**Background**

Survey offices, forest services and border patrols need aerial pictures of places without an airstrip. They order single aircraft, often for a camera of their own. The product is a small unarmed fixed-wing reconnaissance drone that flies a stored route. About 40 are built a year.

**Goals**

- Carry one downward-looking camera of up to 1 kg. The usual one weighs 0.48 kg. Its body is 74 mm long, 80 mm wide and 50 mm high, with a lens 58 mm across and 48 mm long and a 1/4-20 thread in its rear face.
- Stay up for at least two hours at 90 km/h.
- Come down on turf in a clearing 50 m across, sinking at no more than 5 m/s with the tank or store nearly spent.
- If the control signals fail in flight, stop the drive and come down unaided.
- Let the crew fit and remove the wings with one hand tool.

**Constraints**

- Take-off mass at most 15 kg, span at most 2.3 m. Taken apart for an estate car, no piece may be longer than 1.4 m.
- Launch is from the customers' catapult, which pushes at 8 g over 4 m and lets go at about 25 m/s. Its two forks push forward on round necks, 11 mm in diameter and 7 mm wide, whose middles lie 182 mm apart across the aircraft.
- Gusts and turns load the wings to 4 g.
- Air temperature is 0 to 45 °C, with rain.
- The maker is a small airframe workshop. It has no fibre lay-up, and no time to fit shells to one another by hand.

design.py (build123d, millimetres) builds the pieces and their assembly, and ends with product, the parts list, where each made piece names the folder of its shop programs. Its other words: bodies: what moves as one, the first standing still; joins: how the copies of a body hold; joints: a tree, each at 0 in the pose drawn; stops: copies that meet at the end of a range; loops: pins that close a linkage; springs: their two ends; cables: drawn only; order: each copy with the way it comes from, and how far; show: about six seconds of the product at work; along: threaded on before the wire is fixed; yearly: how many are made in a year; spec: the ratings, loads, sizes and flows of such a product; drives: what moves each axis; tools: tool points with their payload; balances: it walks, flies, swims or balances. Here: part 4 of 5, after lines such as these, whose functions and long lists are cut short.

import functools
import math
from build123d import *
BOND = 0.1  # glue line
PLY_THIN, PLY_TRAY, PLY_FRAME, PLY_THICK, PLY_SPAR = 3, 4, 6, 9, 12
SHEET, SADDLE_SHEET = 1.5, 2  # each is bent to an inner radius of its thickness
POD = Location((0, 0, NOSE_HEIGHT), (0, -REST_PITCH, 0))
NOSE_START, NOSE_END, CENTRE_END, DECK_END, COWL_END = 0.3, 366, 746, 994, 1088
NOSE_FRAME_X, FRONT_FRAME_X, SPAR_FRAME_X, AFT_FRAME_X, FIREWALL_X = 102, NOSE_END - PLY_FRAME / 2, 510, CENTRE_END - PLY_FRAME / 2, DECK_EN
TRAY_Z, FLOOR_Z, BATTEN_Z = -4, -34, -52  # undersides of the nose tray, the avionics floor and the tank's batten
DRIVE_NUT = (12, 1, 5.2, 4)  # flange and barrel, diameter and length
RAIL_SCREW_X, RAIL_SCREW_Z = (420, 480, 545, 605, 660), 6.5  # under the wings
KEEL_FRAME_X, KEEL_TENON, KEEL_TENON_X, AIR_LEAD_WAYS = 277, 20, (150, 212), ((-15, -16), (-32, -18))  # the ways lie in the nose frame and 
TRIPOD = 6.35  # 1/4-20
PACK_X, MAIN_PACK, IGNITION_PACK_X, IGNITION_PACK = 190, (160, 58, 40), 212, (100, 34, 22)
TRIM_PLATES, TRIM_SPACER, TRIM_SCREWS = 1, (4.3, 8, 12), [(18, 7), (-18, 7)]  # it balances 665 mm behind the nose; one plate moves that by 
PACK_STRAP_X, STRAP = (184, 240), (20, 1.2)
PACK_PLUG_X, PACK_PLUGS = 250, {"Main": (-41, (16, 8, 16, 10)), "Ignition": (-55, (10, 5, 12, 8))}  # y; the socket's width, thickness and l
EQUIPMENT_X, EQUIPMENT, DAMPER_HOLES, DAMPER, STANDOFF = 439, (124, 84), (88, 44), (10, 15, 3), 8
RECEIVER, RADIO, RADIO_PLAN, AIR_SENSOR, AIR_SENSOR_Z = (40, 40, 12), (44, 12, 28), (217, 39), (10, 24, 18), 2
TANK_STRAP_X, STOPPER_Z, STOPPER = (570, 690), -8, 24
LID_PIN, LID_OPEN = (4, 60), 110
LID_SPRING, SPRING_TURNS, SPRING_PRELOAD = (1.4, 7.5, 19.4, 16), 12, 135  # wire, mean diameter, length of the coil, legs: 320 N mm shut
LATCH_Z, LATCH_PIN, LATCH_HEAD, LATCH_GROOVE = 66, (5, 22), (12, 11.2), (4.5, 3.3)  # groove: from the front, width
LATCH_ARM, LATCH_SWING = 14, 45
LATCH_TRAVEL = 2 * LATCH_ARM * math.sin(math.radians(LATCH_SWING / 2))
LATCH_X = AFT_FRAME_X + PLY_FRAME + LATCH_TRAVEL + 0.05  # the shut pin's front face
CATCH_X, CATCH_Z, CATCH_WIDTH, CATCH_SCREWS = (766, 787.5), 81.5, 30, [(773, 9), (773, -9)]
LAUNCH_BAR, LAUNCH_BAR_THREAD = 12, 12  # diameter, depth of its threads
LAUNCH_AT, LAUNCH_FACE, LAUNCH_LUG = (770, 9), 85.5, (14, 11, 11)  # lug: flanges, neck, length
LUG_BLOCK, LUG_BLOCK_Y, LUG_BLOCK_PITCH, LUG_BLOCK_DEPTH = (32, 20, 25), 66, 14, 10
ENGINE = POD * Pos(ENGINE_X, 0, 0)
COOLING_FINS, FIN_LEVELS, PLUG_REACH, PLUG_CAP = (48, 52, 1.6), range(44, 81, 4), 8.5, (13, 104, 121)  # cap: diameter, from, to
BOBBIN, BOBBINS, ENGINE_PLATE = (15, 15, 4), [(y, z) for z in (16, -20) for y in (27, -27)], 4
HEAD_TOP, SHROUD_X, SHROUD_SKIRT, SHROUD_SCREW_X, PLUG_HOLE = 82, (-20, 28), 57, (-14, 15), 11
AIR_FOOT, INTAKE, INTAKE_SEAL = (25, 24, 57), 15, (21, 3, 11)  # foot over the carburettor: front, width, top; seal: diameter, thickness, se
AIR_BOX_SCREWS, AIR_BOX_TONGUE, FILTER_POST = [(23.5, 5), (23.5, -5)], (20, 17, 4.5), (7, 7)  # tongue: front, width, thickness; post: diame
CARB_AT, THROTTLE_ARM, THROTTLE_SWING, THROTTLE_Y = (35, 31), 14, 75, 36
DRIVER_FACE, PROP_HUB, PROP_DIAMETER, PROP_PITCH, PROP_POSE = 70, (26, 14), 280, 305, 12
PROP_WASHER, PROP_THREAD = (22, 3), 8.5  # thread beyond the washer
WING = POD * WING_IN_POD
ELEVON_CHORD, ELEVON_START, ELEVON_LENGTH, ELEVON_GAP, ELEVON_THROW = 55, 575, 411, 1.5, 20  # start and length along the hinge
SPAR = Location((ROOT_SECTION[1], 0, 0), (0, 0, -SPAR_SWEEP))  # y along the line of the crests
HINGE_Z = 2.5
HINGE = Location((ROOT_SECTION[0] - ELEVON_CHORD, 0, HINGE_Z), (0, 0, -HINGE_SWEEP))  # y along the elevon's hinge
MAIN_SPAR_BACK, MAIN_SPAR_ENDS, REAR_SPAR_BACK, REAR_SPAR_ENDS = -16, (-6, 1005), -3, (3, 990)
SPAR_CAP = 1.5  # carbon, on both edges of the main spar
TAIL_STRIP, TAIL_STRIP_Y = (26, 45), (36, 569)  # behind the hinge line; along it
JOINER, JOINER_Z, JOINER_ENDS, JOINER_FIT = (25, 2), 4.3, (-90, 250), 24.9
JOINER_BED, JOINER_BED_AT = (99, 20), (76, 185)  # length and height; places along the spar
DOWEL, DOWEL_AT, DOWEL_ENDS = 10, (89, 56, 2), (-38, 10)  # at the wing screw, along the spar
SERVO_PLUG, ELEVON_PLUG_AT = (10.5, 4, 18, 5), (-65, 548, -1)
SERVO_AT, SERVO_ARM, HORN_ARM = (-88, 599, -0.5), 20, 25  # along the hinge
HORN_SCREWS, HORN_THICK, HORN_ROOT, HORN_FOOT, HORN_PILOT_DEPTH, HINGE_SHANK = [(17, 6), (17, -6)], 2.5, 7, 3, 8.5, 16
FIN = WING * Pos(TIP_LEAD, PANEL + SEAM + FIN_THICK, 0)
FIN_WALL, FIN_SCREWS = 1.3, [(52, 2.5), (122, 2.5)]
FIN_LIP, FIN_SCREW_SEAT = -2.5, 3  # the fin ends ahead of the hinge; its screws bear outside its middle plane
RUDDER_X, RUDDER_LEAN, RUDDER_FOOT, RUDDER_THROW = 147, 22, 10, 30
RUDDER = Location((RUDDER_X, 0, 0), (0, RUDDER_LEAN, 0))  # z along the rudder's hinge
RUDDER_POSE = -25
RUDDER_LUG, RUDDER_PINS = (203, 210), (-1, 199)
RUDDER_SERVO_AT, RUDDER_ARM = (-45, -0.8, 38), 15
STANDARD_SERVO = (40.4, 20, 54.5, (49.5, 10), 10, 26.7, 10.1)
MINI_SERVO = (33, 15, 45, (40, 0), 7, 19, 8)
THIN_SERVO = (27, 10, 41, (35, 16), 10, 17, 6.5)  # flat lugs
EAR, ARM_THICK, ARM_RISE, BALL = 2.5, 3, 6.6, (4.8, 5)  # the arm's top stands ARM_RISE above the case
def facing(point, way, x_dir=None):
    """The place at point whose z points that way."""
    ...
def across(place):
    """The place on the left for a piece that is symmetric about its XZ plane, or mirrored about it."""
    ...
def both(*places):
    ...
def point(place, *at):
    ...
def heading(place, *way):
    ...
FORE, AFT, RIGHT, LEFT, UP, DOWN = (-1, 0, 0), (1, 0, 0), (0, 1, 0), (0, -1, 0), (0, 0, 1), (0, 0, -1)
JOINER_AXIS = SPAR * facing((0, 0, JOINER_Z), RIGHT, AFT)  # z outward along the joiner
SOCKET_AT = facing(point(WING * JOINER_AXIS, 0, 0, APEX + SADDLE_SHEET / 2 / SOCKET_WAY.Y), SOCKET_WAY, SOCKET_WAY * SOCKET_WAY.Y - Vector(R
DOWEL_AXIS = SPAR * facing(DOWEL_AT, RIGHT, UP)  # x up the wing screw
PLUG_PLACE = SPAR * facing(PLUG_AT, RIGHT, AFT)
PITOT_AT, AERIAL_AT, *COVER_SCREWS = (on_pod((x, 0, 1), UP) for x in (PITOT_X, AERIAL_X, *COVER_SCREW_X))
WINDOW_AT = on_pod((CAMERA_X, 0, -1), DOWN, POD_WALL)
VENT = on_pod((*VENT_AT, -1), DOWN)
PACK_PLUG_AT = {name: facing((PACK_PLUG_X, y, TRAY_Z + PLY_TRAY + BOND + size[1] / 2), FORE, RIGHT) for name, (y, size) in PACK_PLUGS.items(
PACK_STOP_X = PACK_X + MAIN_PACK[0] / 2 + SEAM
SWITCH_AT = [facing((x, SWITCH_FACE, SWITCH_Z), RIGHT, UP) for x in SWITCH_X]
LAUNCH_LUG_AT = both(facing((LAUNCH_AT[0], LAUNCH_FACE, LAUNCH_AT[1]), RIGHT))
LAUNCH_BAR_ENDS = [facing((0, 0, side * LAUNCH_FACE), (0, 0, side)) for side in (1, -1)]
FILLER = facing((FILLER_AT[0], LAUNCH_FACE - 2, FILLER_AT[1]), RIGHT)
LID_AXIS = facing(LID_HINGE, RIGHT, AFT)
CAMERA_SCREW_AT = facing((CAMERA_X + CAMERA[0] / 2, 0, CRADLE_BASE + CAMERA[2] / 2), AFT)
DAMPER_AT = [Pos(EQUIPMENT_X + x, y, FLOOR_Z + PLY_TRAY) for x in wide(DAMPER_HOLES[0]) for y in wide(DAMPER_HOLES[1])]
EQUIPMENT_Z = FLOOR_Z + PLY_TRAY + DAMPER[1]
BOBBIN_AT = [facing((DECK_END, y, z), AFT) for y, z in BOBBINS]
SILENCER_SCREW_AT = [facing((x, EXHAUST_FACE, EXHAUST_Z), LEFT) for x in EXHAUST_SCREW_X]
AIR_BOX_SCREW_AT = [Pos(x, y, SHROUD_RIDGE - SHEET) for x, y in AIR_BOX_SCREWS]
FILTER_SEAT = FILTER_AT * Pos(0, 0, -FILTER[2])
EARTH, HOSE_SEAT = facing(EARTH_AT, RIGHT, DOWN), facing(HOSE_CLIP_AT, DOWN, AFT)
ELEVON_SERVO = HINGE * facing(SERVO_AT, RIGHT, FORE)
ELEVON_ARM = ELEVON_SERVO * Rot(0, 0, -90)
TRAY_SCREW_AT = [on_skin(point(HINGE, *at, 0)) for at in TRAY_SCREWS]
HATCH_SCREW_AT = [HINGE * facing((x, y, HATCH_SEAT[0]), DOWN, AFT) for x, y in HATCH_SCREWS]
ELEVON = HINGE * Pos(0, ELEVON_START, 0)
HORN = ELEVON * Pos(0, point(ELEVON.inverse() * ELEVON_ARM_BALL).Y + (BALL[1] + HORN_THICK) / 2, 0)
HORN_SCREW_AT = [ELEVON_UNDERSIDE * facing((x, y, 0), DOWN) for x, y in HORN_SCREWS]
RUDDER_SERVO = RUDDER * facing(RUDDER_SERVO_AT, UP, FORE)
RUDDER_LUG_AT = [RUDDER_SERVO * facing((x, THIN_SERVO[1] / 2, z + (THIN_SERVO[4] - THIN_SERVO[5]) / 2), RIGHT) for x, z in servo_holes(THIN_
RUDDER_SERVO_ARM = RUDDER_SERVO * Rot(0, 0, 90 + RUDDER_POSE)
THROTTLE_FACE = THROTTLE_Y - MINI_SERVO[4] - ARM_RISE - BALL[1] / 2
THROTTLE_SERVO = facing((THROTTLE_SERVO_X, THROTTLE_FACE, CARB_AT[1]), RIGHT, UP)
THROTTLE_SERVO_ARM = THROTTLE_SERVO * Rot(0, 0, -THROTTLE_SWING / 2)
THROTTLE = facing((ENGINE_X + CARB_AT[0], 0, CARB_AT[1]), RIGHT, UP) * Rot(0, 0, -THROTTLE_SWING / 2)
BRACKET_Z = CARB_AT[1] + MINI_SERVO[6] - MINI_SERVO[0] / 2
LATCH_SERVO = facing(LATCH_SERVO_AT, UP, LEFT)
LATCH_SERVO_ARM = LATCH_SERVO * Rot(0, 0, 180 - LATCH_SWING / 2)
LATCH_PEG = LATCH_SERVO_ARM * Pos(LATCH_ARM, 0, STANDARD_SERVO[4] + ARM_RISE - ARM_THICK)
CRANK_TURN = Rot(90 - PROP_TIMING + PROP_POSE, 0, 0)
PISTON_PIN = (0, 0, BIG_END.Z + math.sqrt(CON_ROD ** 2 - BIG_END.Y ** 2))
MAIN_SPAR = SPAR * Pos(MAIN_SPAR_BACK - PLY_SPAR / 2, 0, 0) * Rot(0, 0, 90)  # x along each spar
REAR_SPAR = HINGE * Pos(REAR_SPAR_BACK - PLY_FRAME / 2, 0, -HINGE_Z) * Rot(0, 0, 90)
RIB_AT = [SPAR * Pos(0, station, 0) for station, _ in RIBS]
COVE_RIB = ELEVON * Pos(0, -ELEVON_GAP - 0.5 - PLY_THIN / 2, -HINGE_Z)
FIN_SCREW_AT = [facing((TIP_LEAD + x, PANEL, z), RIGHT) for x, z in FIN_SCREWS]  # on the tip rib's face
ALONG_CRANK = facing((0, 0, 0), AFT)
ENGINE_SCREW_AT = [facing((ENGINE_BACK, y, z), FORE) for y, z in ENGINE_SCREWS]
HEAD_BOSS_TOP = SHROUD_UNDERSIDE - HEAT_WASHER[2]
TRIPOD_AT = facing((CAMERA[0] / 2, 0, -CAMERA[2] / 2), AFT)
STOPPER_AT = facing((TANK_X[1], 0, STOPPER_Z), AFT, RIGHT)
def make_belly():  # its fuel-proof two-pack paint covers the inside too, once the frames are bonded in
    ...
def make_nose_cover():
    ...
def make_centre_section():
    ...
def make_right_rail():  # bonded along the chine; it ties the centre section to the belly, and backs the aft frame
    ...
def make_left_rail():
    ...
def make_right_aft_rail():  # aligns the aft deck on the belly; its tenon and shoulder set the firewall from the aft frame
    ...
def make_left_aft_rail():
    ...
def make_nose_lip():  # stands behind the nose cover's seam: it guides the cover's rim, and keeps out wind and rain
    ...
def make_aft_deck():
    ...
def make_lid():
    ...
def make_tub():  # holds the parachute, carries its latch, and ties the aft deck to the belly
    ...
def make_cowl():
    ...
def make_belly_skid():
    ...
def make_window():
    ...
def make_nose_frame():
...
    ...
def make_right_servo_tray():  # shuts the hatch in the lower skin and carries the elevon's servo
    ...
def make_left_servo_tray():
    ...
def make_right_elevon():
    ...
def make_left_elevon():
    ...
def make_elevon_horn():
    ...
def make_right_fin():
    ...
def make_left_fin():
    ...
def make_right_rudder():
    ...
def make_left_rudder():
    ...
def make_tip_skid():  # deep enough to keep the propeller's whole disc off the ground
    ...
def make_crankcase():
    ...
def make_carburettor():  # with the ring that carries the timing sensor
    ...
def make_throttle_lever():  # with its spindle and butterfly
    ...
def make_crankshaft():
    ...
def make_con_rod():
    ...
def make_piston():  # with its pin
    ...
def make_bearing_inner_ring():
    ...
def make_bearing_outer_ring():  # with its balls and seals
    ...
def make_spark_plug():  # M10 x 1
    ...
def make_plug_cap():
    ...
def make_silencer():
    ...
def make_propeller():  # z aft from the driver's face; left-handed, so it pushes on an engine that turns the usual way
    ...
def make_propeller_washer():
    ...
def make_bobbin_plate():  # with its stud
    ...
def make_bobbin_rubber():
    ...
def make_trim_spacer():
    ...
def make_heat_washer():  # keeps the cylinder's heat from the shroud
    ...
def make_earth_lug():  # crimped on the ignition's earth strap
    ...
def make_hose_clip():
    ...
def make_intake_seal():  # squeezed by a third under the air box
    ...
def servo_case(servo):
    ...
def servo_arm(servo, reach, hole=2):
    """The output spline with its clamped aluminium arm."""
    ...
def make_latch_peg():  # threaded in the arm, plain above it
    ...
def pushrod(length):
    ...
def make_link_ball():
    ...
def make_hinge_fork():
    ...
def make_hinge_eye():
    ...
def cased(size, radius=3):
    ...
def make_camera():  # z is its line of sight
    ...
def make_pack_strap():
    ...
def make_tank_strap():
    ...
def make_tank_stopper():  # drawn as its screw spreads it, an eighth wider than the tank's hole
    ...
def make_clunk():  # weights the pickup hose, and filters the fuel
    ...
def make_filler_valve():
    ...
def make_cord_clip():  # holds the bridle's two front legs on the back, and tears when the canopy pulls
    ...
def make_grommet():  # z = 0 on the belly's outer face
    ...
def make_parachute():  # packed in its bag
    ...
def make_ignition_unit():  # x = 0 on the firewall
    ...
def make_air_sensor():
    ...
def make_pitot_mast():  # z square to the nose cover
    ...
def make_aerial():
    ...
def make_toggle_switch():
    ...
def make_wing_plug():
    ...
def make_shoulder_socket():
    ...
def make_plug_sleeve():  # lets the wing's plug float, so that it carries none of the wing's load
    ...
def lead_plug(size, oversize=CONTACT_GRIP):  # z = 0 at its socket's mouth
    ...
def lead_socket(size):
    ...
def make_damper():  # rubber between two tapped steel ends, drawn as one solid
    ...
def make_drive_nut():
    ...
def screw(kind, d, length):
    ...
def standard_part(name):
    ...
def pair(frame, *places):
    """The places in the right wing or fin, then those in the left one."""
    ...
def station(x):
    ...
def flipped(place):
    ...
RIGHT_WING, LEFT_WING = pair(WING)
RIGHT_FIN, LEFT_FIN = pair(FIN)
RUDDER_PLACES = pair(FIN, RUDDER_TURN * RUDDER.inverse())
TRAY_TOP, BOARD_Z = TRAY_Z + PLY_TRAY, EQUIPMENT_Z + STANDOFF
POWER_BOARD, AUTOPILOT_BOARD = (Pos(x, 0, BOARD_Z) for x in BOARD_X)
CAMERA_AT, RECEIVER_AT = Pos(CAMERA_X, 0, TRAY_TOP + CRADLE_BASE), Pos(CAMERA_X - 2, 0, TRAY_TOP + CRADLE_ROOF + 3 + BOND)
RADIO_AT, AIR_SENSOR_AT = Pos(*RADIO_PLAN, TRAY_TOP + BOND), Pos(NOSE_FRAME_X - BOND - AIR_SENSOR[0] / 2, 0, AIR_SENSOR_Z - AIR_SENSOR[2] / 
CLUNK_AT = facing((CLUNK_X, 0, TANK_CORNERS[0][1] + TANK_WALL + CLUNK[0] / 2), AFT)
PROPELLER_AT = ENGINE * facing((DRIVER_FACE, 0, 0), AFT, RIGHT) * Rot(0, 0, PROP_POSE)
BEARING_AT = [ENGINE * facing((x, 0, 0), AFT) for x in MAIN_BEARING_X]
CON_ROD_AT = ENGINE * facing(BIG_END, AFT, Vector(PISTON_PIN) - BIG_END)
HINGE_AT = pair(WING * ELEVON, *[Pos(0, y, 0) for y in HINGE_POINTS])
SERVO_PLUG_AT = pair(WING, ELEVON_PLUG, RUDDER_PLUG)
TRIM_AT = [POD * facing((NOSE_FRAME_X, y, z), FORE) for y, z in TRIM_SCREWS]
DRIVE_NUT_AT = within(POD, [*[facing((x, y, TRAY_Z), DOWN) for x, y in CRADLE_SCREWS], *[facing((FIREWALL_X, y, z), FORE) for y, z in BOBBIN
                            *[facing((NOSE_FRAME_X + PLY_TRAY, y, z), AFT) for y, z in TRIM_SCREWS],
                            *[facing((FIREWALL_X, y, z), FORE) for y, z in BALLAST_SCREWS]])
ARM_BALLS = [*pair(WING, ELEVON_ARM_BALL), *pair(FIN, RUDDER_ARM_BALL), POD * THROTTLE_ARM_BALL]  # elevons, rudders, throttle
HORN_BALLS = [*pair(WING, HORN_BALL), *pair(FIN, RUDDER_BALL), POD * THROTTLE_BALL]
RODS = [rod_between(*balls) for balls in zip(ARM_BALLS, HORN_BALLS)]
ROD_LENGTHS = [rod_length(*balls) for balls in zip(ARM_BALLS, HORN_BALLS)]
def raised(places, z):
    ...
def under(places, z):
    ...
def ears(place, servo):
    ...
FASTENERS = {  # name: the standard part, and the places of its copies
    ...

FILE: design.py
    "Elevon servo screw": ("TAPPING 2.9x9.5", pair(WING, *raised(ears(ELEVON_SERVO, STANDARD_SERVO), EAR))),
    "Servo tray screw": ("TAPPING 2.9x16", pair(WING, *TRAY_SCREW_AT)),
    "Hatch screw": ("TAPPING 2.9x13", pair(WING, *HATCH_SCREW_AT)),
    "Horn screw": ("TAPPING 2.2x9.5", pair(WING * HORN, *raised(HORN_SCREW_AT, HORN_FOOT))),
    "Fin insert": ("INSERT M4x6", pair(WING, *FIN_SCREW_AT)),
    "Fin screw": ("ISO7380 M4x16", pair(FIN, *[facing((x, FIN_SCREW_SEAT, z), RIGHT) for x, z in FIN_SCREWS])),
    "Rudder pin": ("ISO2338 2x24", pair(FIN * RUDDER, *[Pos(0, 0, z) for z in RUDDER_PINS])),
    "Rudder servo screw": ("TAPPING 2.2x6.5", pair(FIN, *RUDDER_LUG_AT)),
    "Arm screw": ("ISO4762 M2x8", raised([*ARM_BALLS, HORN_BALLS[4]], BALL[1] / 2)),
    "Link screw": ("ISO4762 M2x10", raised(HORN_BALLS[:4], BALL[1] / 2)),
    "Link nut": ("ISO4032 M2", under(HORN_BALLS[:4], BALL[1] / 2 + HORN_THICK))}


def fasteners(name):
    bought, places = FASTENERS[name]
    return [place * standard_part(bought) for place in places]


if __name__ == "__main__":
    assembly = Compound(children=[
        POD * make_belly(),  # Belly-1
        POD * make_nose_cover(),  # Nose cover-1
        POD * make_centre_section(),  # Centre section-1
        POD * make_aft_deck(),  # Aft deck-1
        POD * make_lid(),  # Lid-1
        POD * make_tub(),  # Tub-1
        POD * make_cowl(),  # Cowl-1
        POD * make_belly_skid(),  # Belly skid-1
        POD * flipped(WINDOW_AT) * Pos(0, 0, BOND) * make_window(),  # Window-1
        station(NOSE_FRAME_X) * make_nose_frame(),  # Nose frame-1
        station(FRONT_FRAME_X) * make_front_frame(),  # Front frame-1
        station(SPAR_FRAME_X) * make_spar_frame(),  # Spar frame-1
        station(AFT_FRAME_X) * make_aft_frame(),  # Aft frame-1
        station(FIREWALL_X) * make_firewall(),  # Firewall-1
        POD * Pos(0, 0, TRAY_Z) * make_nose_tray(),  # Nose tray-1
        POD * Pos(0, 0, FLOOR_Z) * make_avionics_floor(),  # Avionics floor-1
        POD * Pos(0, 0, BATTEN_Z) * make_tank_batten(),  # Tank batten-1
        POD * make_right_rail(),  # Right rail-1
        POD * make_left_rail(),  # Left rail-1
        POD * make_right_aft_rail(),  # Right aft rail-1
        POD * make_left_aft_rail(),  # Left aft rail-1
        POD * make_nose_lip(),  # Nose lip-1
        POD * make_keel(),  # Keel-1
        station(KEEL_FRAME_X) * make_keel_frame(),  # Keel frame-1
        station(PACK_STOP_X) * make_pack_stop(),  # Pack stop-1
        POD * make_nose_block(),  # Nose block-1
        POD * make_roof_block(),  # Roof block-1
        *[station(NOSE_FRAME_X - TRIM_SPACER[2] - k * SADDLE_SHEET) * make_trim_plate() for k in range(1, TRIM_PLATES + 1)],  # Trim plate
        *[at * make_trim_spacer() for at in TRIM_AT],  # Trim spacer
        POD * make_cord_clip(),  # Cord clip-1
        POD * make_saddle(),  # Saddle-1
        POD * make_socket_web(),  # Socket web-1
        *[at * make_wing_socket() for at in both(SOCKET_AT)],  # Wing socket
        *[at * make_wing_dowel() for at in pair(WING, DOWEL_AXIS)],  # Wing dowel
        *[at * make_shoulder_socket() for at in pair(WING, PLUG_PLACE)],  # Shoulder socket
        *[at * make_lug_block() for at in pair(POD, Pos(AFT_FRAME_X + PLY_FRAME, LUG_BLOCK_Y, LAUNCH_AT[1]))],  # Lug block
        POD * facing((LAUNCH_AT[0], 0, LAUNCH_AT[1]), RIGHT) * make_launch_bar(),  # Launch bar-1
        *[POD * at * make_launch_lug() for at in LAUNCH_LUG_AT],  # Launch lug
        *[at * make_drive_nut() for at in DRIVE_NUT_AT],  # Drive nut
        POD * Pos(0, 0, TRAY_TOP) * make_cradle(),  # Cradle-1
        POD * flipped(CAMERA_AT) * make_camera(),  # Camera-1
        POD * CAMERA_SCREW_AT * Pos(0, 0, 4) * screw("ISO7380", TRIPOD, 9.5),  # Tripod screw-1
        POD * RECEIVER_AT * cased(RECEIVER, 6),  # Satellite receiver-1
        POD * RADIO_AT * cased(RADIO),  # Radio-1
        POD * AIR_SENSOR_AT * make_air_sensor(),  # Airspeed sensor-1
        POD * PITOT_AT * make_pitot_mast(),  # Pitot mast-1
        POD * AERIAL_AT * make_aerial(),  # Aerial-1
        POD * Pos(PACK_X, 0, TRAY_TOP) * cased(MAIN_PACK),  # Main pack-1
        POD * Pos(IGNITION_PACK_X, 0, TRAY_TOP + MAIN_PACK[2]) * cased(IGNITION_PACK),  # Ignition pack-1
        *[station(x) * make_pack_strap() for x in PACK_STRAP_X],  # Pack strap
        POD * PACK_PLUG_AT["Main"] * lead_socket(PACK_PLUGS["Main"][1]),  # Main socket-1
        POD * PACK_PLUG_AT["Main"] * lead_plug(PACK_PLUGS["Main"][1]),  # Main plug-1
        POD * PACK_PLUG_AT["Ignition"] * lead_socket(PACK_PLUGS["Ignition"][1]),  # Ignition socket-1
        POD * PACK_PLUG_AT["Ignition"] * lead_plug(PACK_PLUGS["Ignition"][1]),  # Ignition plug-1
        *[POD * at * make_damper() for at in DAMPER_AT],  # Damper
        POD * Pos(EQUIPMENT_X, 0, EQUIPMENT_Z) * make_equipment_tray(),  # Equipment tray-1
        POD * POWER_BOARD * make_power_board(),  # Power board-1
        POD * AUTOPILOT_BOARD * make_autopilot_board(),  # Autopilot board-1
        POD * SWITCH_AT[0] * make_toggle_switch(),  # Main switch-1
        POD * SWITCH_AT[1] * make_toggle_switch(),  # Stop switch-1
        POD * make_tank(),  # Tank-1
        *[station(x) * make_tank_strap() for x in TANK_STRAP_X],  # Tank strap
        POD * STOPPER_AT * make_tank_stopper(),  # Tank stopper-1
        POD * CLUNK_AT * make_clunk(),  # Clunk-1
        POD * FILLER * make_filler_valve(),  # Filler valve-1
        POD * VENT * make_grommet(),  # Vent grommet-1
        POD * make_parachute(),  # Parachute-1
        POD * LID_AXIS * make_lid_spring(),  # Lid spring-1
        POD * Pos(CATCH_X[1], 0, CATCH_Z) * make_lid_catch(),  # Lid catch-1
        POD * facing((LATCH_X, 0, LATCH_Z), AFT) * make_latch_pin(),  # Latch pin-1
        POD * LATCH_SERVO * servo_case(STANDARD_SERVO),  # Latch servo-1
        POD * LATCH_SERVO_ARM * servo_arm(STANDARD_SERVO, LATCH_ARM, 3),  # Latch servo arm-1
        POD * LATCH_PEG * make_latch_peg(),  # Latch peg-1
        POD * Pos(FIREWALL_X, 0, 0) * make_ignition_unit(),  # Ignition unit-1
        POD * facing((FIREWALL_X, THROTTLE_FACE, BRACKET_Z), RIGHT, AFT) * make_throttle_bracket(),  # Throttle bracket-1
        POD * THROTTLE_SERVO * servo_case(MINI_SERVO),  # Throttle servo-1
        POD * THROTTLE_SERVO_ARM * servo_arm(MINI_SERVO, THROTTLE_ARM),  # Throttle servo arm-1
        RODS[4] * pushrod(ROD_LENGTHS[4]),  # Throttle rod-1
        *[at * make_link_ball() for at in (ARM_BALLS[4], HORN_BALLS[4])],  # Throttle rod ball
        *[POD * at * make_bobbin_plate() for at in BOBBIN_AT + under(BOBBIN_AT, -BOBBIN[1])],  # Bobbin plate
        *[POD * at * make_bobbin_rubber() for at in BOBBIN_AT],  # Bobbin rubber
        station(DECK_END + BOBBIN[1]) * make_engine_plate(),  # Engine plate-1
        ENGINE * make_crankcase(),  # Crankcase-1
        ENGINE * make_carburettor(),  # Carburettor-1
        POD * THROTTLE * make_throttle_lever(),  # Throttle lever-1
        ENGINE * CRANK_TURN * make_crankshaft(),  # Crankshaft-1
        *[at * make_bearing_inner_ring() for at in BEARING_AT],  # Bearing inner ring
        *[at * make_bearing_outer_ring() for at in BEARING_AT],  # Bearing outer ring
        CON_ROD_AT * make_con_rod(),  # Con rod-1
        ENGINE * Pos(PISTON_PIN) * make_piston(),  # Piston-1
        ENGINE * Pos(0, 0, HEAD_TOP) * make_spark_plug(),  # Spark plug-1
        ENGINE * Pos(0, 0, HEAD_TOP) * make_plug_cap(),  # Plug cap-1
        ENGINE * make_silencer(),  # Silencer-1
        ENGINE * EARTH * make_earth_lug(),  # Earth lug-1
        ENGINE * HOSE_SEAT * make_hose_clip(),  # Hose clip-1
        ENGINE * make_shroud(),  # Shroud-1
        *[ENGINE * Pos(x, 0, HEAD_BOSS_TOP) * make_heat_washer() for x in SHROUD_SCREW_X],  # Heat washer
        ENGINE * make_air_box(),  # Air box-1
        ENGINE * Pos(CARB_AT[0], 0, CARB_AT[1] + INTAKE_SEAL[2]) * make_intake_seal(),  # Intake seal-1
        ENGINE * FILTER_SEAT * make_air_filter(),  # Air filter-1
        PROPELLER_AT * make_propeller(),  # Propeller-1
        PROPELLER_AT * Pos(0, 0, PROP_HUB[1]) * make_propeller_washer(),  # Propeller washer-1
        RIGHT_WING * make_right_upper_skin(),  # Right upper skin-1
        RIGHT_WING * make_right_lower_skin(),  # Right lower skin-1
        LEFT_WING * make_left_upper_skin(),  # Left upper skin-1
        LEFT_WING * make_left_lower_skin(),  # Left lower skin-1
        *[at * make_main_spar() for at in pair(WING, MAIN_SPAR)],  # Main spar
        *[at * spar_cap(0) for at in pair(WING, MAIN_SPAR)],  # Lower spar cap
        *[at * spar_cap(1) for at in pair(WING, MAIN_SPAR)],  # Upper spar cap
        *[at * make_rear_spar() for at in pair(WING, REAR_SPAR)],  # Rear spar
        *[at * make_rib_a() for at in pair(WING, RIB_AT[0])],  # Rib A
        *[at * make_rib_b() for at in pair(WING, RIB_AT[1])],  # Rib B
        *[at * make_rib_c() for at in pair(WING, RIB_AT[2])],  # Rib C
        *[at * make_rib_d() for at in pair(WING, RIB_AT[3])],  # Rib D
        *[at * make_rib_e() for at in pair(WING, RIB_AT[4])],  # Rib E
        *[at * make_rib_f() for at in pair(WING, RIB_AT[5])],  # Rib F
        *[at * make_cove_rib() for at in pair(WING, COVE_RIB)],  # Cove rib
        RIGHT_WING * make_right_nose_strip_a(),  # Right nose strip A-1
        RIGHT_WING * make_right_nose_strip_b(),  # Right nose strip B-1
        RIGHT_WING * make_right_nose_strip_c(),  # Right nose strip C-1
        LEFT_WING * make_left_nose_strip_a(),  # Left nose strip A-1
        LEFT_WING * make_left_nose_strip_b(),  # Left nose strip B-1
        LEFT_WING * make_left_nose_strip_c(),  # Left nose strip C-1
        *[at * make_tail_strip() for at in pair(WING, HINGE * Pos(0, sum(TAIL_STRIP_Y) / 2, -HINGE_Z))],  # Tail strip
        RIGHT_WING * make_right_root_rib(),  # Right root rib-1
        LEFT_WING * make_left_root_rib(),  # Left root rib-1
        RIGHT_WING * make_right_tip_rib(),  # Right tip rib-1
        LEFT_WING * make_left_tip_rib(),  # Left tip rib-1
        *[at * make_joiner() for at in pair(WING, JOINER_AXIS * Pos(0, 0, JOINER_ENDS[0]))],  # Joiner
        *[at * make_joiner_bed() for at in pair(WING * JOINER_AXIS, *[Pos(0, 0, z) for z in JOINER_BED_AT])],  # Joiner bed
        *[at * make_wing_plug() for at in pair(WING, PLUG_PLACE)],  # Wing plug
        *[at * make_plug_sleeve() for at in pair(WING, PLUG_PLACE)],  # Plug sleeve
        *[at * lead_socket(SERVO_PLUG) for at in SERVO_PLUG_AT],  # Servo socket
        *[at * lead_plug(SERVO_PLUG) for at in SERVO_PLUG_AT],  # Servo plug
        RIGHT_WING * make_right_servo_frame(),  # Right servo frame-1
        LEFT_WING * make_left_servo_frame(),  # Left servo frame-1
        RIGHT_WING * make_right_servo_tray(),  # Right servo tray-1
        LEFT_WING * make_left_servo_tray(),  # Left servo tray-1
        *[at * servo_case(STANDARD_SERVO) for at in pair(WING, ELEVON_SERVO)],  # Elevon servo
        *[at * servo_arm(STANDARD_SERVO, SERVO_ARM) for at in pair(WING, ELEVON_ARM)],  # Elevon servo arm
        *[at * pushrod(ROD_LENGTHS[0]) for at in RODS[:2]],  # Elevon rod
        *[at * make_link_ball() for at in ARM_BALLS[:2] + HORN_BALLS[:2]],  # Elevon rod ball
        WING * ELEVON * make_right_elevon(),  # Right elevon-1
        across(WING * ELEVON) * make_left_elevon(),  # Left elevon-1
        *[at * make_elevon_horn() for at in pair(WING, HORN)],  # Elevon horn

        *[at * make_hinge_fork() for at in HINGE_AT],  # Hinge fork
        *[at * make_hinge_eye() for at in HINGE_AT],  # Hinge eye
        RIGHT_FIN * make_right_fin(),  # Right fin-1
        LEFT_FIN * make_left_fin(),  # Left fin-1
        RUDDER_PLACES[0] * make_right_rudder(),  # Right rudder-1
        RUDDER_PLACES[1] * make_left_rudder(),  # Left rudder-1
        *[at * make_tip_skid() for at in pair(FIN)],  # Tip skid
        FIN * RUDDER_SERVO * servo_case(THIN_SERVO),  # Right rudder servo-1
        across(FIN * RUDDER_SERVO) * left_hand(servo_case(THIN_SERVO)),  # Left rudder servo-1
        *[at * servo_arm(THIN_SERVO, RUDDER_ARM) for at in pair(FIN, RUDDER_SERVO_ARM)],  # Rudder servo arm
        *[at * pushrod(ROD_LENGTHS[2]) for at in RODS[2:4]],  # Rudder rod
        *[at * make_link_ball() for at in ARM_BALLS[2:4] + HORN_BALLS[2:4]],  # Rudder rod ball
        *fasteners("Cover screw"),  # Cover screw
        *fasteners("Cover insert"),  # Cover insert
        *fasteners("Rail insert"),  # Rail insert
        *fasteners("Rail screw"),  # Rail screw
        *fasteners("Belly screw"),  # Belly screw
        *fasteners("Roof screw"),  # Roof screw
        *fasteners("Trim screw"),  # Trim screw
        *fasteners("Deck screw"),  # Deck screw
        *fasteners("Mast nut"),  # Mast nut
        *fasteners("Switch nut"),  # Switch nut
        *fasteners("Cradle screw"),  # Cradle screw
        *fasteners("Damper screw"),  # Damper screw
        *fasteners("Tray screw"),  # Tray screw
        *fasteners("Standoff"),  # Standoff
        *fasteners("Board screw"),  # Board screw
        *fasteners("Saddle washer"),  # Saddle washer
        *fasteners("Saddle bolt"),  # Saddle bolt
        *fasteners("Saddle nut"),  # Saddle nut
        *fasteners("Lug block screw"),  # Lug block screw
        *fasteners("Lug screw"),  # Lug screw
        *fasteners("Filler nut"),  # Filler nut
        *fasteners("Tub screw"),  # Tub screw
        *fasteners("Lid pin"),  # Lid pin
        *fasteners("Catch screw"),  # Catch screw
        *fasteners("Catch nut"),  # Catch nut
        *fasteners("Latch servo screw"),  # Latch servo screw
        *fasteners("Firewall screw"),  # Firewall screw
        *fasteners("Throttle servo screw"),  # Throttle servo screw
        *fasteners("Engine screw"),  # Engine screw
        *fasteners("Bobbin nut"),  # Bobbin nut
        *fasteners("Ballast screw"),  # Ballast screw
        *fasteners("Cowl insert"),  # Cowl insert
        *fasteners("Cowl screw"),  # Cowl screw
        *fasteners("Silencer screw"),  # Silencer screw
        *fasteners("Shroud screw"),  # Shroud screw
        *fasteners("Air box screw"),  # Air box screw
        *fasteners("Earth screw"),  # Earth screw
        *fasteners("Hose clip screw"),  # Hose clip screw
        *fasteners("Filter screw"),  # Filter screw
        *fasteners("Propeller nut"),  # Propeller nut
        *fasteners("Wing screw"),  # Wing screw
        *fasteners("Elevon servo screw"),  # Elevon servo screw
        *fasteners("Servo tray screw"),  # Servo tray screw
        *fasteners("Hatch screw"),  # Hatch screw
        *fasteners("Horn screw"),  # Horn screw
        *fasteners("Fin insert"),  # Fin insert
        *fasteners("Fin screw"),  # Fin screw
        *fasteners("Rudder pin"),  # Rudder pin
        *fasteners("Rudder servo screw"),  # Rudder servo screw
        *fasteners("Arm screw"),  # Arm screw
        *fasteners("Link screw"),  # Link screw
        *fasteners("Link nut"),  # Link nut
    ])


# ---------------------------------------------------------------- the product

SIDES = ((1, "Right", RIGHT_WING, RIGHT), (2, "Left", LEFT_WING, LEFT))
GREY, PLY, ALUMINIUM = "#c3c6cd paint", "plywood", "aluminium 6061-T6"
ENGINE_UNIT = "two-stroke petrol motor 25 cm3, 1.9 kW at 12000 rpm, with carburettor and timing sensor"
BOBBIN_UNIT = "silicone vibration mount 15 x 15 M4 with two studs of 10 mm, for 200 C"
STANDARD_UNIT = "digital servo 40 x 20, 6 V 2 A, good for 8.4 V, metal gears, 1 N m"
MINI_UNIT, THIN_UNIT = "mini servo 6 V 1 A, metal gears, 0.47 N m", "wing servo 10 mm, 6 V 1 A, metal gears, 0.35 N m"
HINGE_UNIT, ROD_UNIT = "pinned hinge point, shanks 3 x 16", "pushrod M3 with two ball links, {} mm"


def xyz(vector):
    return [round(v, 4) for v in vector]


def copies(name, *numbers):
    return [f"{name}-{k}" for k in numbers or [1]]


def count(last, first=1):
    return range(first, last + 1)


def made(material, finish, *names, **more):
    return {name: {"folder": name.lower().replace(" ", "_"), "material": material, "finish": finish, **more} for name in names}


def bought(what, material, finish, grams, *threads, **more):
    return {"bought": what, "material": material, "finish": finish, "grams": grams, **({"threads": list(threads)} if threads else {}), **more}


def thread(d, pitch, place, start, end, male=False):
    return {"male": male, "d": d, "pitch": pitch, "from": xyz(point(place, 0, 0, start)), "to": xyz(point(place, 0, 0, end))}


def arm_piece(unit, servo, reach, d=2, pitch=0.4):
    return bought(unit, "aluminium", "aluminium", 2, thread(d, pitch, Pos(reach, 0, servo[4] + ARM_RISE), 0, -ARM_THICK))


def rod_pieces(name, length):
    unit = ROD_UNIT.format(round(length))
    return {f"{name} rod": bought(unit, "glass-filled nylon", "black plastic", round(2 + length / 25)), f"{name} rod ball": bought(unit, "brass", "brass", 0.4)}


PIECES = {
    **made("ABS", GREY, "Belly", "Nose cover", *[f"{side} {face} skin" for _, side, *_ in SIDES for face in ("upper", "lower")]),
    **made("PA12", GREY, "Centre section", "Aft deck", "Lid", "Cowl", *[f"{side} {name}" for _, side, *_ in SIDES for name in ("fin", "rudder", "servo tray")]),
    **made("PA12", "#e4e4e0 plastic", "Nose lip", "Joiner bed", "Tub", "Cradle", "Nose block", "Roof block", "Belly skid", "Elevon horn",
           *[f"{side} {name}" for _, side, *_ in SIDES for name in ("rail", "aft rail", "root rib", "tip rib", "servo frame", *[f"nose strip {letter}" for letter in "ABC"])]),
    **made(PLY, PLY, "Nose frame", "Front frame", "Spar frame", "Aft frame", "Firewall", "Nose tray", "Avionics floor", "Tank batten", "Pack stop", "Keel", "Keel frame",
           "Main spar", "Rear spar", "Cove rib", *[f"Rib {letter}" for letter in "ABCDEF"]),
    **made("spruce", GREY, "Right elevon", "Left elevon"),
    **made("spruce", "spruce", "Tail strip"),
    **made("ABS", "#c9a94f plastic", "Tip skid"),
    **made("acrylic", "clear", "Window"),
    **made("aluminium A356", "#e4e4e0 paint", "Air box", threads=[*[thread(3, 0.5, at, 0, -AIR_BOX_TONGUE[2]) for at in AIR_BOX_SCREW_AT], thread(3, 0.5, FILTER_SEAT, 0, -FILTER_POST[1])]),
    **made("HDPE", "#e8e6dc plastic", "Tank"),
    **made("structural steel S355", "zinc steel", "Saddle", "Socket web", "Wing socket", "Trim plate"),
    **made("aluminium 5052-H32", "aluminium", "Equipment tray", "Throttle bracket"),
    **made("aluminium 5052-H32", "#e4e4e0 paint", "Shroud"),
    **made("stainless steel 304", "stainless steel", "Lid catch"),
    **made("stainless steel 303", "stainless steel", "Latch pin"),
    **made("spring steel", "steel", "Lid spring"),
    **made("aluminium 7075-T6", "aluminium", "Joiner"),
    **made(ALUMINIUM, "aluminium", "Engine plate", "Launch lug", "Lug block"),
    **made(ALUMINIUM, "aluminium", "Launch bar", threads=[thread(6, 1, end, 0, -LAUNCH_BAR_THREAD) for end in LAUNCH_BAR_ENDS]),
    **made(ALUMINIUM, "aluminium", "Wing dowel", threads=[thread(5, 0.8, facing((0, 0, 0), AFT), DOWEL / 2, -DOWEL / 2)]),
    **made("FR4", "green", "Power board", "Autopilot board"),
    "Crankcase": bought(ENGINE_UNIT, "aluminium", "aluminium", 420, thread(10, 1, Pos(0, 0, HEAD_TOP), 0, -PLUG_REACH), *[thread(4, 0.7, at, 0, -12) for at in ENGINE_SCREW_AT],
                        *[thread(4, 0.7, at, 0, -10) for at in SILENCER_SCREW_AT], *[thread(3, 0.5, Pos(x, 0, HEAD_BOSS_TOP), 0, -9) for x in SHROUD_SCREW_X],
                        *[thread(4, 0.7, at, 0, -8) for at in (EARTH, HOSE_SEAT)]),
    "Carburettor": bought(ENGINE_UNIT, "aluminium", "brass", 110),
    "Throttle lever": bought(ENGINE_UNIT, "brass", "brass", 10, thread(2, 0.4, Pos(THROTTLE_ARM, 0, THROTTLE_Y - BALL[1] / 2), 0, -ARM_THICK)),
    "Crankshaft": bought(ENGINE_UNIT, "steel", "chrome", 170, thread(8, 1.25, ALONG_CRANK, DRIVER_FACE + PROP_HUB[1], DRIVER_FACE + PROP_HUB[1] + PROP_WASHER[1] + PROP_THREAD, True)),
    "Bearing inner ring": bought(ENGINE_UNIT, "bearing steel", "steel", 4),
    "Bearing outer ring": bought(ENGINE_UNIT, "bearing steel", "steel", 8),
    "Con rod": bought(ENGINE_UNIT, "steel", "steel", 25),
    "Piston": bought(ENGINE_UNIT, "aluminium", "aluminium", 32),
    "Spark plug": bought("spark plug CM-6, M10 x 1", "steel", "steel", 15, thread(10, 1, Location(), 0, -PLUG_REACH, True)),
    "Plug cap": bought("resistor spark plug cap, 5 kOhm, screwed onto its lead", "silicone and steel", "#a8172c plastic", 15),
    "Earth lug": bought("crimp ring terminal M4, 2.5 mm2", "copper", "zinc steel", 0.8),
    "Hose clip": bought("P-clip for a 5 mm hose, lined", "stainless steel", "stainless steel", 2),
    "Air filter": bought("air filter pad of knitted brass wire, 35 x 36 x 3", "brass", "#d8d6b0 paint", 6),
    "Silencer": bought("silencer for a 25 cm3 two-stroke, with stack", "aluminium", "#9b9c9e paint", 150),
    "Ignition unit": bought("capacitor discharge ignition 7.4 V 0.6 A, with screened spark lead, earth strap and open-collector speed output", "aluminium", "aluminium", 120),
    "Propeller": bought("left-hand pusher propeller 11 x 12, two wide blades", "carbon fibre", "#4c4d50 plastic", 42),
    "Propeller washer": bought("propeller washer 8 x 22", "aluminium", "aluminium", 3),
    "Bobbin plate": bought(BOBBIN_UNIT, "zinc steel", "zinc steel", 2.9, thread(4, 0.7, Location(), 0, -10, True)),
    "Bobbin rubber": bought(BOBBIN_UNIT, "silicone rubber", "black", 2.6, flexible=True),
    "Heat washer": bought("insulating washer 3.2 x 7 x 2", "glass-silicone laminate", "white plastic", 0.1),
    "Trim spacer": bought("spacer sleeve 4.3 x 8 x 12", "aluminium", "aluminium", 1.2),
    "Intake seal": bought("sealing washer 15 x 21 x 3, closed-cell silicone foam", "silicone foam", "black", 0.3),
    "Drive nut": bought("knurled drive-in flange nut M4", "zinc steel", "zinc steel", 1.2, thread(4, 0.7, Location(), DRIVE_NUT[1], -DRIVE_NUT[3])),
    "Damper": bought("vibration damper 10 x 15 M3, two tapped holes", "steel with an elastomer core", "black", 3,
                     thread(3, 0.5, Location(), 0, 4.6), thread(3, 0.5, Pos(0, 0, DAMPER[1]), 0, -4.6)),
    **{name: bought(STANDARD_UNIT, "pa6, glass-filled", "black plastic", 54) for name in ("Elevon servo", "Latch servo")},
    "Elevon servo arm": arm_piece(STANDARD_UNIT, STANDARD_SERVO, SERVO_ARM),
    "Latch servo arm": arm_piece(STANDARD_UNIT, STANDARD_SERVO, LATCH_ARM, 3, 0.5),
    "Latch peg": bought("slotted headless screw with shank, ISO 2342 M3 x 6, brass", "brass", "brass", 0.3, thread(3, 0.5, Location(), ARM_THICK, 0, True)),
    "Throttle servo": bought(MINI_UNIT, "pa6, glass-filled", "black plastic", 22),
    "Throttle servo arm": arm_piece(MINI_UNIT, MINI_SERVO, THROTTLE_ARM),
    **{f"{side} rudder servo": bought(THIN_UNIT, "aluminium", "#26262a paint", 22) for _, side, *_ in SIDES},
    "Rudder servo arm": arm_piece(THIN_UNIT, THIN_SERVO, RUDDER_ARM),
    **rod_pieces("Elevon", ROD_LENGTHS[0]), **rod_pieces("Rudder", ROD_LENGTHS[2]), **rod_pieces("Throttle", ROD_LENGTHS[4]),
    **{name: bought(HINGE_UNIT, "nylon", "white plastic", 0.3) for name in ("Hinge fork", "Hinge eye")},
    "Camera": bought("mapping camera 24 MP with 35 mm lens, 5 V 1.5 A", "aluminium", "black plastic", 480, thread(TRIPOD, 1.27, TRIPOD_AT, 0, -7)),
    "Tripod screw": bought("button head screw 1/4-20 x 3/8", "stainless steel", "stainless steel", 4, thread(TRIPOD, 1.27, Location(), 0, -9.5, True)),
    "Satellite receiver": bought("GNSS receiver with patch aerial and compass, 5 V 0.1 A", "ABS", "black plastic", 32),
    "Radio": bought("command and telemetry radio 900 MHz, 5 V 0.8 A", "aluminium", "aluminium", 35),
    "Airspeed sensor": bought("airspeed sensor, I2C, 5 V 0.01 A", "ABS", "black plastic", 6),
    "Pitot mast": bought("pitot tube on a mast, M6", "nylon", "white plastic", 4, thread(6, 1, Location(), 0, -9, True)),
    "Aerial": bought("whip aerial 900 MHz, M6", "ABS and brass", "black plastic", 12, thread(6, 1, Location(), 0, -10, True)),
    "Main pack": bought("lithium-ion pack 14.8 V 10 Ah 20 A, with protection circuit and thermistor", "lithium cells", "#2d4f8f plastic", 820),
    "Ignition pack": bought("lithium-ion pack 7.4 V 3 Ah, with protection circuit and thermistor", "lithium cells", "#2d4f8f plastic", 140),
    "Pack strap": bought("hook-and-loop strap 20 x 300", "nylon webbing", "black", 5, flexible=True),
    "Tank strap": bought("hook-and-loop strap 20 x 500", "nylon webbing", "black", 9, flexible=True),
    "Tank stopper": bought("expanding fuel tank stopper 24 mm with three brass tubes", "rubber NBR", "black", 16),
    "Clunk": bought("fuel pickup weight with felt filter", "brass", "brass", 11),
    "Filler valve": bought("fuel filler valve M10 x 1", "brass", "aluminium", 9, thread(10, 1, Location(), 0, -13, True)),
    "Vent grommet": bought("rubber grommet, bore 5, for an 8 mm hole in 2 mm sheet", "rubber NBR", "black", 0.4),
    "Cord clip": bought("self-adhesive tear-away cord clip 22 x 6", "nylon", "white plastic", 0.2),
    "Parachute": bought("annular recovery parachute 2.4 m (4.5 m2, Cd 2.2) for 16 kg, light ripstop, with spring pilot chute, packed in its bag", "nylon fabric", "#d9662b plastic", 560),
    **{f"{edge} spar cap": bought(f"pultruded carbon strip {PLY_SPAR} x {SPAR_CAP}, cut to {MAIN_SPAR_ENDS[1] - MAIN_SPAR_ENDS[0]}", "carbon fibre", "black plastic", 28) for edge in ("Lower", "Upper")},
    **{f"{name} {half}": bought(f"keyed battery {half} {kind}", "nylon", "#d9b310 plastic", grams)
       for name, kind, grams in (("Main", "XT60, 30 A", 3.5), ("Ignition", "XT30, 15 A", 1)) for half in ("plug", "socket")},
    **{f"Servo {half}": bought(f"keyed servo lead {half}, 3 poles, 3 A", "nylon", "black plastic", 0.6) for half in ("plug", "socket")},
    "Plug sleeve": bought("double-sided foam tape 12 x 1.5", "foam", "black", 0.3),
    "Wing plug": bought("keyed servo plug, 4 poles, 5 A", "nylon", "#2f7d4a plastic", 4),
    "Shoulder socket": bought("keyed servo socket, 4 poles, 5 A", "nylon", "#2f7d4a plastic", 5),
    **{name: bought("toggle switch 28 V 10 A, bush M6 x 0.75", "nylon and brass", "steel", 5, thread(6, 0.75, Location(), -2, 5, True)) for name in ("Main switch", "Stop switch")},
    **{name: {"bought": part} for name, (part, _) in FASTENERS.items()}}


def hinge(name, on, place, way=UP, **more):
    return {"name": name, "type": "hinge", "on": on, "moves": name, "at": xyz(place.position), "axis": xyz(heading(place, *way)), **more}


def pin_loop(rod, body, place, way=UP):
    return {"between": [rod, body], "at": xyz(place.position), "axis": xyz(heading(place, *way))}


def linkage(name, k, place, way, throw):
    """A surface or lever, the servo's arm, and the rod that closes their loop."""
    arm = ARM_BALLS[k] * Pos(-(SERVO_ARM, RUDDER_ARM, THROTTLE_ARM)[k // 2], 0, -BALL[1])
    return [hinge(name, "airframe", place, way, range=throw), hinge(f"{name} arm", "airframe", arm), hinge(f"{name} rod", f"{name} arm", ARM_BALLS[k])]


LINKAGES = ["right elevon", "left elevon", "right rudder", "left rudder", "throttle"]
BODIES = {
    "airframe": ["Belly-1"],
    "propeller": [*copies("Bearing inner ring", 1, 2), "Crankshaft-1", "Propeller-1", "Propeller washer-1", "Propeller nut-1"],
    "con rod": ["Con rod-1"], "piston": ["Piston-1"],
    "throttle": ["Throttle lever-1", "Throttle rod ball-2", "Arm screw-6"], "throttle rod": ["Throttle rod-1"],
    "throttle arm": ["Throttle servo arm-1", "Throttle rod ball-1", "Arm screw-5"],
    "latch": ["Latch pin-1"], "latch arm": ["Latch servo arm-1", "Latch peg-1"],
    "lid": ["Lid-1", "Lid catch-1", *copies("Catch screw", 1, 2), *copies("Catch nut", 1, 2)]}
JOINTS = [
    hinge("propeller", "airframe", BEARING_AT[0]),
    hinge("con rod", "propeller", CON_ROD_AT),
    {"name": "piston", "type": "slide", "on": "airframe", "moves": "piston", "at": xyz(point(ENGINE, *PISTON_PIN)), "axis": xyz(heading(ENGINE, *UP))},
    *linkage("throttle", 4, POD * THROTTLE, UP, [0, THROTTLE_SWING]),
    {"name": "latch", "type": "slide", "on": "airframe", "moves": "latch", "at": xyz(point(POD, LATCH_X + 18, 0, LATCH_Z)), "axis": xyz(heading(POD, *FORE)), "range": [0, round(LATCH_TRAVEL, 1)]},
    hinge("latch arm", "airframe", POD * LATCH_SERVO * Pos(0, 0, STANDARD_SERVO[4])),
    hinge("lid", "airframe", POD * LID_AXIS, range=[0, LID_OPEN], after={"latch": round(LATCH_TRAVEL, 1)})]
JOINS = [
    *[[f"{frame}-1", "Belly-1", "glue"] for frame in ("Nose frame", "Front frame", "Spar frame", "Aft frame", "Firewall", "Window", "Belly skid", "Keel", "Keel frame", "Nose lip")],
    *[[f"{a}-1", f"{b}-1", "glue"] for a, b in (
        ("Nose tray", "Nose frame"), ("Nose tray", "Front frame"), ("Avionics floor", "Front frame"), ("Avionics floor", "Spar frame"), ("Tank batten", "Spar frame"),
        ("Tank batten", "Aft frame"), ("Nose block", "Nose frame"), ("Roof block", "Aft frame"), ("Cord clip", "Centre section"), ("Pack stop", "Nose tray"), ("Lid pin", "Aft deck"),
        ("Keel", "Nose tray"), ("Keel", "Nose frame"), ("Keel", "Keel frame"), ("Keel frame", "Nose tray"), ("Nose lip", "Nose tray"), *[(f"{name} socket", "Nose tray") for name in PACK_PLUGS],
        *[(f"{side} rail", part) for _, side, *_ in SIDES for part in ("Belly", "Front frame", "Aft frame")],
        *[(f"{side} aft rail", part) for _, side, *_ in SIDES for part in ("Belly", "Aft frame", "Firewall")])],
    *[[f"{name} plug-{k}", f"{name} socket-{k}", "press"] for name, last in (("Main", 1), ("Ignition", 1), ("Servo", 4)) for k in count(last)],  # their contacts grip
    ["Airspeed sensor-1", "Nose frame-1", "glue"], ["Radio-1", "Nose tray-1", "glue"], ["Satellite receiver-1", "Cradle-1", "glue"],  # foam tape that peels off
    # Drive nuts are knurled, standoffs clinch, and inserts are knurled and melted in; each is drawn at its hole's size
    *[[insert, "Right rail-1" if k < len(RAIL_SCREW_X) else "Left rail-1", "press"] for k, insert in enumerate(copies("Rail insert", *count(2 * len(RAIL_SCREW_X))))],
    *[[nut, f"{plate}-1", "press"] for nut, plate in zip(copies("Drive nut", *count(12)), ["Nose tray"] * 4 + ["Firewall"] * 4 + ["Nose frame"] * 2 + ["Firewall"] * 2)],
    *[[post, "Equipment tray-1", "press"] for post in copies("Standoff", *count(8))],
    *[[insert, "Aft deck-1", "press"] for insert in copies("Cowl insert", *count(4))],
    ["Cover insert-1", "Nose block-1", "press"], ["Cover insert-2", "Cradle-1", "press"],
    ["Parachute-1", "Tub-1", "rests"], ["Clunk-1", "Tank-1", "rests"], ["Socket web-1", "Saddle-1", "weld"],
    ["Tank stopper-1", "Tank-1", "press"], ["Plug cap-1", "Spark plug-1", "press"],  # the stopper is spread by its screw, the cap clips on the terminal
    # Straps are drawn tight through a buckle and shut by hook and loop
    *[[f"Pack strap-{k}", held, "tie"] for k in (1, 2) for held in ("Nose tray-1", "Main pack-1", "Ignition pack-1")],
    *[[f"Tank strap-{k}", held, "tie"] for k in (1, 2) for held in ("Tank batten-1", "Tank-1")]]
# Every machine screw without a lock nut goes in with thread locker, which is not listed as a join
DRIVES = [  # a servo is rated at a third of its stall torque, and its end points are set just short of any stop
    {"joint": "propeller", "by": ["Crankcase-1", "Crankshaft-1"], "rated": 1.5, "peak": 1.7, "speed": 12000 * 6},  # 1.9 kW, which this propeller takes up at that speed
    {"joint": "throttle", "by": ["Throttle servo-1", "Throttle servo arm-1"], "rated": 0.16, "peak": 0.47, "speed": 600},
    {"joint": "latch", "by": ["Latch servo-1", "Latch servo arm-1"], "rated": 24, "peak": 71, "speed": 80}]

for k, side, wing, _ in SIDES:
    elevon, rudder, turn = f"{side.lower()} elevon", f"{side.lower()} rudder", 3 - 2 * k  # a positive angle lowers an elevon and turns a rudder outward
    hinges, two = count(3 * k, 3 * k - 2), (2 * k - 1, 2 * k)
    BODIES |= {
        elevon: [f"{side} elevon-1", f"Elevon horn-{k}", *copies("Horn screw", *two), *copies("Hinge eye", *hinges), f"Elevon rod ball-{k + 2}", f"Link screw-{k}", f"Link nut-{k}"],
        f"{elevon} arm": [f"Elevon servo arm-{k}", f"Elevon rod ball-{k}", f"Arm screw-{k}"], f"{elevon} rod": [f"Elevon rod-{k}"],
        rudder: [f"{side} rudder-1", f"Rudder rod ball-{k + 2}", f"Link screw-{k + 2}", f"Link nut-{k + 2}"],
        f"{rudder} arm": [f"Rudder servo arm-{k}", f"Rudder rod ball-{k}", f"Arm screw-{k + 2}"], f"{rudder} rod": [f"Rudder rod-{k}"]}
    JOINTS += linkage(elevon, k - 1, HINGE_AT[3 * k - 2], RIGHT, [-ELEVON_THROW, ELEVON_THROW])
    JOINTS += linkage(rudder, k + 1, pair(FIN, RUDDER * Pos(0, 0, 15))[k - 1], (0, 0, turn), [-RUDDER_THROW - RUDDER_POSE, RUDDER_THROW - RUDDER_POSE])
    DRIVES += [{"joint": elevon, "by": [f"Elevon servo-{k}", f"Elevon servo arm-{k}"], "rated": 0.42, "peak": HORN_ARM / SERVO_ARM, "speed": 280},
               {"joint": rudder, "by": [f"{side} rudder servo-1", f"Rudder servo arm-{k}"], "rated": 0.12, "peak": 0.35, "speed": 500}]
    ribs, ends, skins = [f"Rib {letter}-{k}" for letter in "ABCDEF"], [f"{side} {end} rib-1" for end in ("root", "tip")], [f"{side} {face} skin-1" for face in ("upper", "lower")]
    spars, caps, frame = [f"Main spar-{k}", f"Rear spar-{k}"], [f"{edge} spar cap-{k}" for edge in ("Upper", "Lower")], f"{side} servo frame-1"
    noses = [f"{side} nose strip {letter}-1" for letter in "ABC"]
    JOINS += [[a, b, "glue"] for a, b in (
        *[(rib, spar) for rib in [*ribs, *ends, frame] for spar in spars], (f"Cove rib-{k}", spars[1]), *[(part, spars[0]) for part in caps], *zip(caps, skins), skins,
        *[(part, skin) for part in [*ribs, *ends, *noses, frame, spars[1], f"Cove rib-{k}", f"Tail strip-{k}"] for skin in skins],
        *[(f"Joiner-{k}", rib) for rib in (ends[0], *ribs[:2])], *[(bed, part) for bed in copies("Joiner bed", *two) for part in (spars[0], f"Joiner-{k}")],
        (f"Plug sleeve-{k}", ends[0]), (f"Wing plug-{k}", f"Plug sleeve-{k}"), *zip(copies("Servo socket", *two), (frame, ends[1])),
        (f"Wing dowel-{k}", "Centre section-1"), (f"Shoulder socket-{k}", "Centre section-1"),
        *[(f"Hinge fork-{n}", spars[1]) for n in hinges], *[(f"Hinge eye-{n}", f"{side} elevon-1") for n in hinges],
        *[(part, f"{side} fin-1") for part in (f"Tip skid-{k}", *copies("Rudder pin", *two))])]
    JOINS += [[f"Wing socket-{k}", "Saddle-1", "weld"], [f"Wing socket-{k}", "Socket web-1", "weld"], *[[insert, ends[1], "press"] for insert in copies("Fin insert", *two)]]


def put(names, place=None, way=UP, travel=0):
    """A step of the assembly: these copies come from that way of the place."""
    step = {"put": [names] if isinstance(names, str) else names}
    return step | {"from": xyz(heading(place, *way)), "travel": travel} if travel else step


def fasten(name, *numbers, travel=20):
    """Each copy comes along its own axis."""
    places = FASTENERS[name][1]
    return [put(f"{name}-{k}", places[k - 1], UP, travel) for k in numbers or count(len(places))]


def group(name, *steps):
    return {"group": name, "steps": list(steps)}


def wing_steps(k, side, wing, out):
    spar, elevon, fin, rudder = (pair(*frame)[k - 1] for frame in ((WING, SPAR), (WING, ELEVON), (FIN,), (FIN, RUDDER)))
    two, hinges, inward, name = (2 * k - 1, 2 * k), count(3 * k, 3 * k - 2), tuple(-v for v in out), side.lower()
    return [
        group(f"{name} plug", put(f"Wing plug-{k}"), put(f"Plug sleeve-{k}", spar, out, 15)),
        # The leads from the wing's plug to both servo sockets are laid in the open frame
        group(f"{name} frame", put(f"Main spar-{k}"), put(f"Upper spar cap-{k}", spar, UP, 10), put(f"Lower spar cap-{k}", spar, DOWN, 10),
              put([f"Rib {letter}-{k}" for letter in "ABCDEF"], spar, AFT, 20), put(f"Rear spar-{k}", spar, AFT, 20), put(f"Cove rib-{k}", elevon, AFT, 10),
              put(f"{side} root rib-1", spar, UP, 45), put(f"{side} tip rib-1", spar, UP, 40),
              put([f"{side} servo frame-1", *copies("Joiner bed", *two)], spar, UP, 35), put(f"Joiner-{k}", spar, inward, 280), put(f"@{name} plug", spar, inward, 40),
              *[put(f"Servo socket-{n}", SERVO_PLUG_AT[n - 1], UP, 25) for n in two], *fasten("Fin insert", *two)),
        group(f"{name} servo", put(f"{side} servo tray-1"), put([f"Elevon servo-{k}", f"Elevon servo arm-{k}"], wing, UP, 45), *fasten("Elevon servo screw", *count(4 * k, 4 * k - 3))),
        group(f"{name} elevon", put(f"{side} elevon-1"), *[put([f"Hinge eye-{n}", f"Hinge fork-{n}"], elevon, FORE, 25) for n in hinges],
              put(f"Elevon horn-{k}", elevon, DOWN, 15), *fasten("Horn screw", *two)),
        group(f"{name} fin", put(f"{side} fin-1"), {"put": [f"{side} rudder-1"], "path": [xyz(heading(rudder, 1.9, 0, 0)), xyz(heading(rudder, *inward) * 20)]},
              put(f"Rudder pin-{two[0]}", rudder, DOWN, 45), put(f"Rudder pin-{two[1]}", rudder, UP, 35),
              put(f"Tip skid-{k}", fin, DOWN, 15), put([f"{side} rudder servo-1", f"Rudder servo arm-{k}"], fin, inward, 20), *fasten("Rudder servo screw", *count(4 * k, 4 * k - 3)),
              put([f"Rudder rod-{k}", *copies("Rudder rod ball", k, k + 2)], rudder, UP, 25), *fasten("Arm screw", k + 2), *fasten("Link screw", k + 2), *fasten("Link nut", k + 2, travel=6)),
        group(f"{name} wing", put(f"{side} lower skin-1"), put(f"@{name} frame", wing, UP, 40), put(f"Tail strip-{k}", wing, UP, 15),
              *[put(f"{side} nose strip {letter}-1", wing, UP, 30) for letter in "ABC"], put(f"{side} upper skin-1", wing, UP, 40),
              *[put(f"Servo plug-{n}", SERVO_PLUG_AT[n - 1], UP, 12) for n in two], put(f"@{name} servo", wing, DOWN, 40),
              *fasten("Servo tray screw", *two), *fasten("Hatch screw", *two), put(f"@{name} elevon", elevon, AFT, 30), put([f"Elevon rod-{k}", *copies("Elevon rod ball", k, k + 2)], wing, DOWN, 20),
              *fasten("Arm screw", k), *fasten("Link screw", k), *fasten("Link nut", k, travel=6), put(f"@{name} fin", fin, out, 20), *fasten("Fin screw", *two)),
        put(f"@{name} wing", spar, out, 140), *fasten("Wing screw", k)]


ORDER = [
    put("Belly-1"), put("Window-1", POD, UP, 70), put("Belly skid-1", POD, DOWN, 20), put("Vent grommet-1", POD, DOWN, 8),
    group("floor", put("Avionics floor-1"), put(copies("Damper", *count(4)), POD, UP, 15), *fasten("Damper screw")),
    group("tray", put("Equipment tray-1"), put(copies("Standoff", *count(8)), POD, DOWN, 12)),
    group("nose tray", put("Nose tray-1"), put(copies("Drive nut", *count(4)), POD, DOWN, 10), put(["Pack stop-1", "Radio-1", "Main socket-1", "Ignition socket-1"], POD, UP, 10),
          put("Keel-1", POD, DOWN, 10), put("Keel frame-1", POD, DOWN, 50)),
    group("nose frame", put("Nose frame-1"), put("Nose block-1", POD, FORE, 10), *fasten("Cover insert", 1), put("Airspeed sensor-1", POD, FORE, 10),
          put(copies("Drive nut", 9, 10), POD, AFT, 10), put(copies("Trim spacer", 1, 2), POD, FORE, 10), *[put(f"Trim plate-{k}", POD, FORE, 10) for k in count(TRIM_PLATES)], *fasten("Trim screw", travel=40)),
    group("aft frame", put("Aft frame-1"), put(copies("Lug block", 1, 2), POD, AFT, 10), *fasten("Lug block screw")),
    group("saddle", put("Saddle-1"), put("Socket web-1", POD, UP, 30), put("Wing socket-1", POD, UP, 30), put("Wing socket-2", POD, UP, 30)),
    *[group(f"{side.lower()} rail", put(f"{side} rail-1"), *fasten("Rail insert", *count(k * len(RAIL_SCREW_X), (k - 1) * len(RAIL_SCREW_X) + 1))) for k, side, *_ in SIDES],
    group("skeleton", put("@floor"), put("@tray", POD, UP, 15), *fasten("Tray screw"), put(["Power board-1", "Autopilot board-1"], POD, UP, 15), *fasten("Board screw"),
          put("Front frame-1", POD, FORE, 15), put("Spar frame-1", POD, AFT, 15), put("@saddle", POD, UP, 90), *fasten("Saddle washer"), *fasten("Saddle bolt"), *fasten("Saddle nut", travel=10),
          put("@nose tray", POD, FORE, 15), put("@nose frame", POD, FORE, 15), put("Tank batten-1", POD, AFT, 15), put("@aft frame", POD, AFT, 15),
          put("Tank-1", POD, UP, 150), {"put": ["Clunk-1"], "path": [xyz(heading(POD, 0, 0, STOPPER_Z - CLUNK_AT.position.Z)), xyz(heading(POD, 200, 0, 0))]},
          put("Tank stopper-1", POD, AFT, 40), {"put": copies("Tank strap", 1, 2), "in_place": "wound"},
          *[put(rail, POD, out, 30) for _, side, _, out in SIDES for rail in (f"@{side.lower()} rail", f"{side} aft rail-1")], put("Nose lip-1", POD, FORE, 280), put("Roof block-1", POD, UP, 15)),
    put("@skeleton", POD, UP, 80),
    group("centre section", put("Centre section-1"), *[put([f"Wing dowel-{k}", f"Shoulder socket-{k}"], pair(WING, SPAR)[k - 1], out, 45) for k, _, _, out in SIDES],
          put(["Main switch-1", "Stop switch-1"], POD, LEFT, 25), *fasten("Switch nut")),
    group("engine", put(["Crankcase-1", "Carburettor-1", "Throttle lever-1", "Crankshaft-1", "Con rod-1", "Piston-1", *copies("Bearing inner ring", 1, 2), *copies("Bearing outer ring", 1, 2)]),
          put("Engine plate-1", POD, FORE, 10), *fasten("Engine screw"), put("Spark plug-1", POD, UP, 20),
          put("Earth lug-1", POD, RIGHT, 10), *fasten("Earth screw"), put("Hose clip-1", POD, DOWN, 10), *fasten("Hose clip screw")),
    group("throttle servo", put("Throttle bracket-1"), put(["Throttle servo-1", "Throttle servo arm-1"], POD, RIGHT, 30), *fasten("Throttle servo screw")),
    group("power unit", put("Firewall-1"), put(copies("Drive nut", *count(8, 5), 11, 12), POD, FORE, 10), *fasten("Ballast screw"),
          *[put([f"Bobbin rubber-{k}", *copies("Bobbin plate", k, k + 4)], POD, AFT, 15) for k in count(4)], put("@engine", POD, AFT, 15), *fasten("Bobbin nut", travel=10),
          put(["@throttle servo"], POD, FORE, 10), put("Ignition unit-1", POD, FORE, 10), *fasten("Firewall screw"),
          put(["Throttle rod-1", *copies("Throttle rod ball", 1, 2)], POD, FORE, 130), *fasten("Arm screw", 5, 6, travel=10)),
    put("@power unit", POD, AFT, 50),
    group("lid", put("Lid-1"), put("Lid catch-1", POD, DOWN, 10), *fasten("Catch screw"), *fasten("Catch nut", travel=8)),
    group("latch servo", put(["Latch servo-1", "Latch servo arm-1"]), put("Latch peg-1", POD, UP, 8)),
    group("tub", put("Tub-1"), put("Parachute-1", POD, UP, 125)),
    group("aft deck", put("Aft deck-1"), *fasten("Cowl insert"), put("Filler valve-1", POD, RIGHT, 25), *fasten("Filler nut"), put("@tub", POD, DOWN, 90), *fasten("Tub screw"),
          {"put": ["Lid spring-1"], "path": [xyz(heading(POD, -LID_SPRING[3], 0, 0)), xyz(heading(POD, 0, 0, 20))]}, put("@lid", POD, UP, 40), *fasten("Lid pin", travel=60),
          put("Latch pin-1", POD, FORE, 30), put("@latch servo", POD, DOWN, 40), *fasten("Latch servo screw")),
    put("@aft deck", POD, UP, 130), *fasten("Deck screw"), *fasten("Belly screw"),
    put("Launch bar-1", POD, RIGHT, 180), *[put(f"Launch lug-{k}", POD, out, 10) for k, _, _, out in SIDES], *fasten("Lug screw", travel=40),
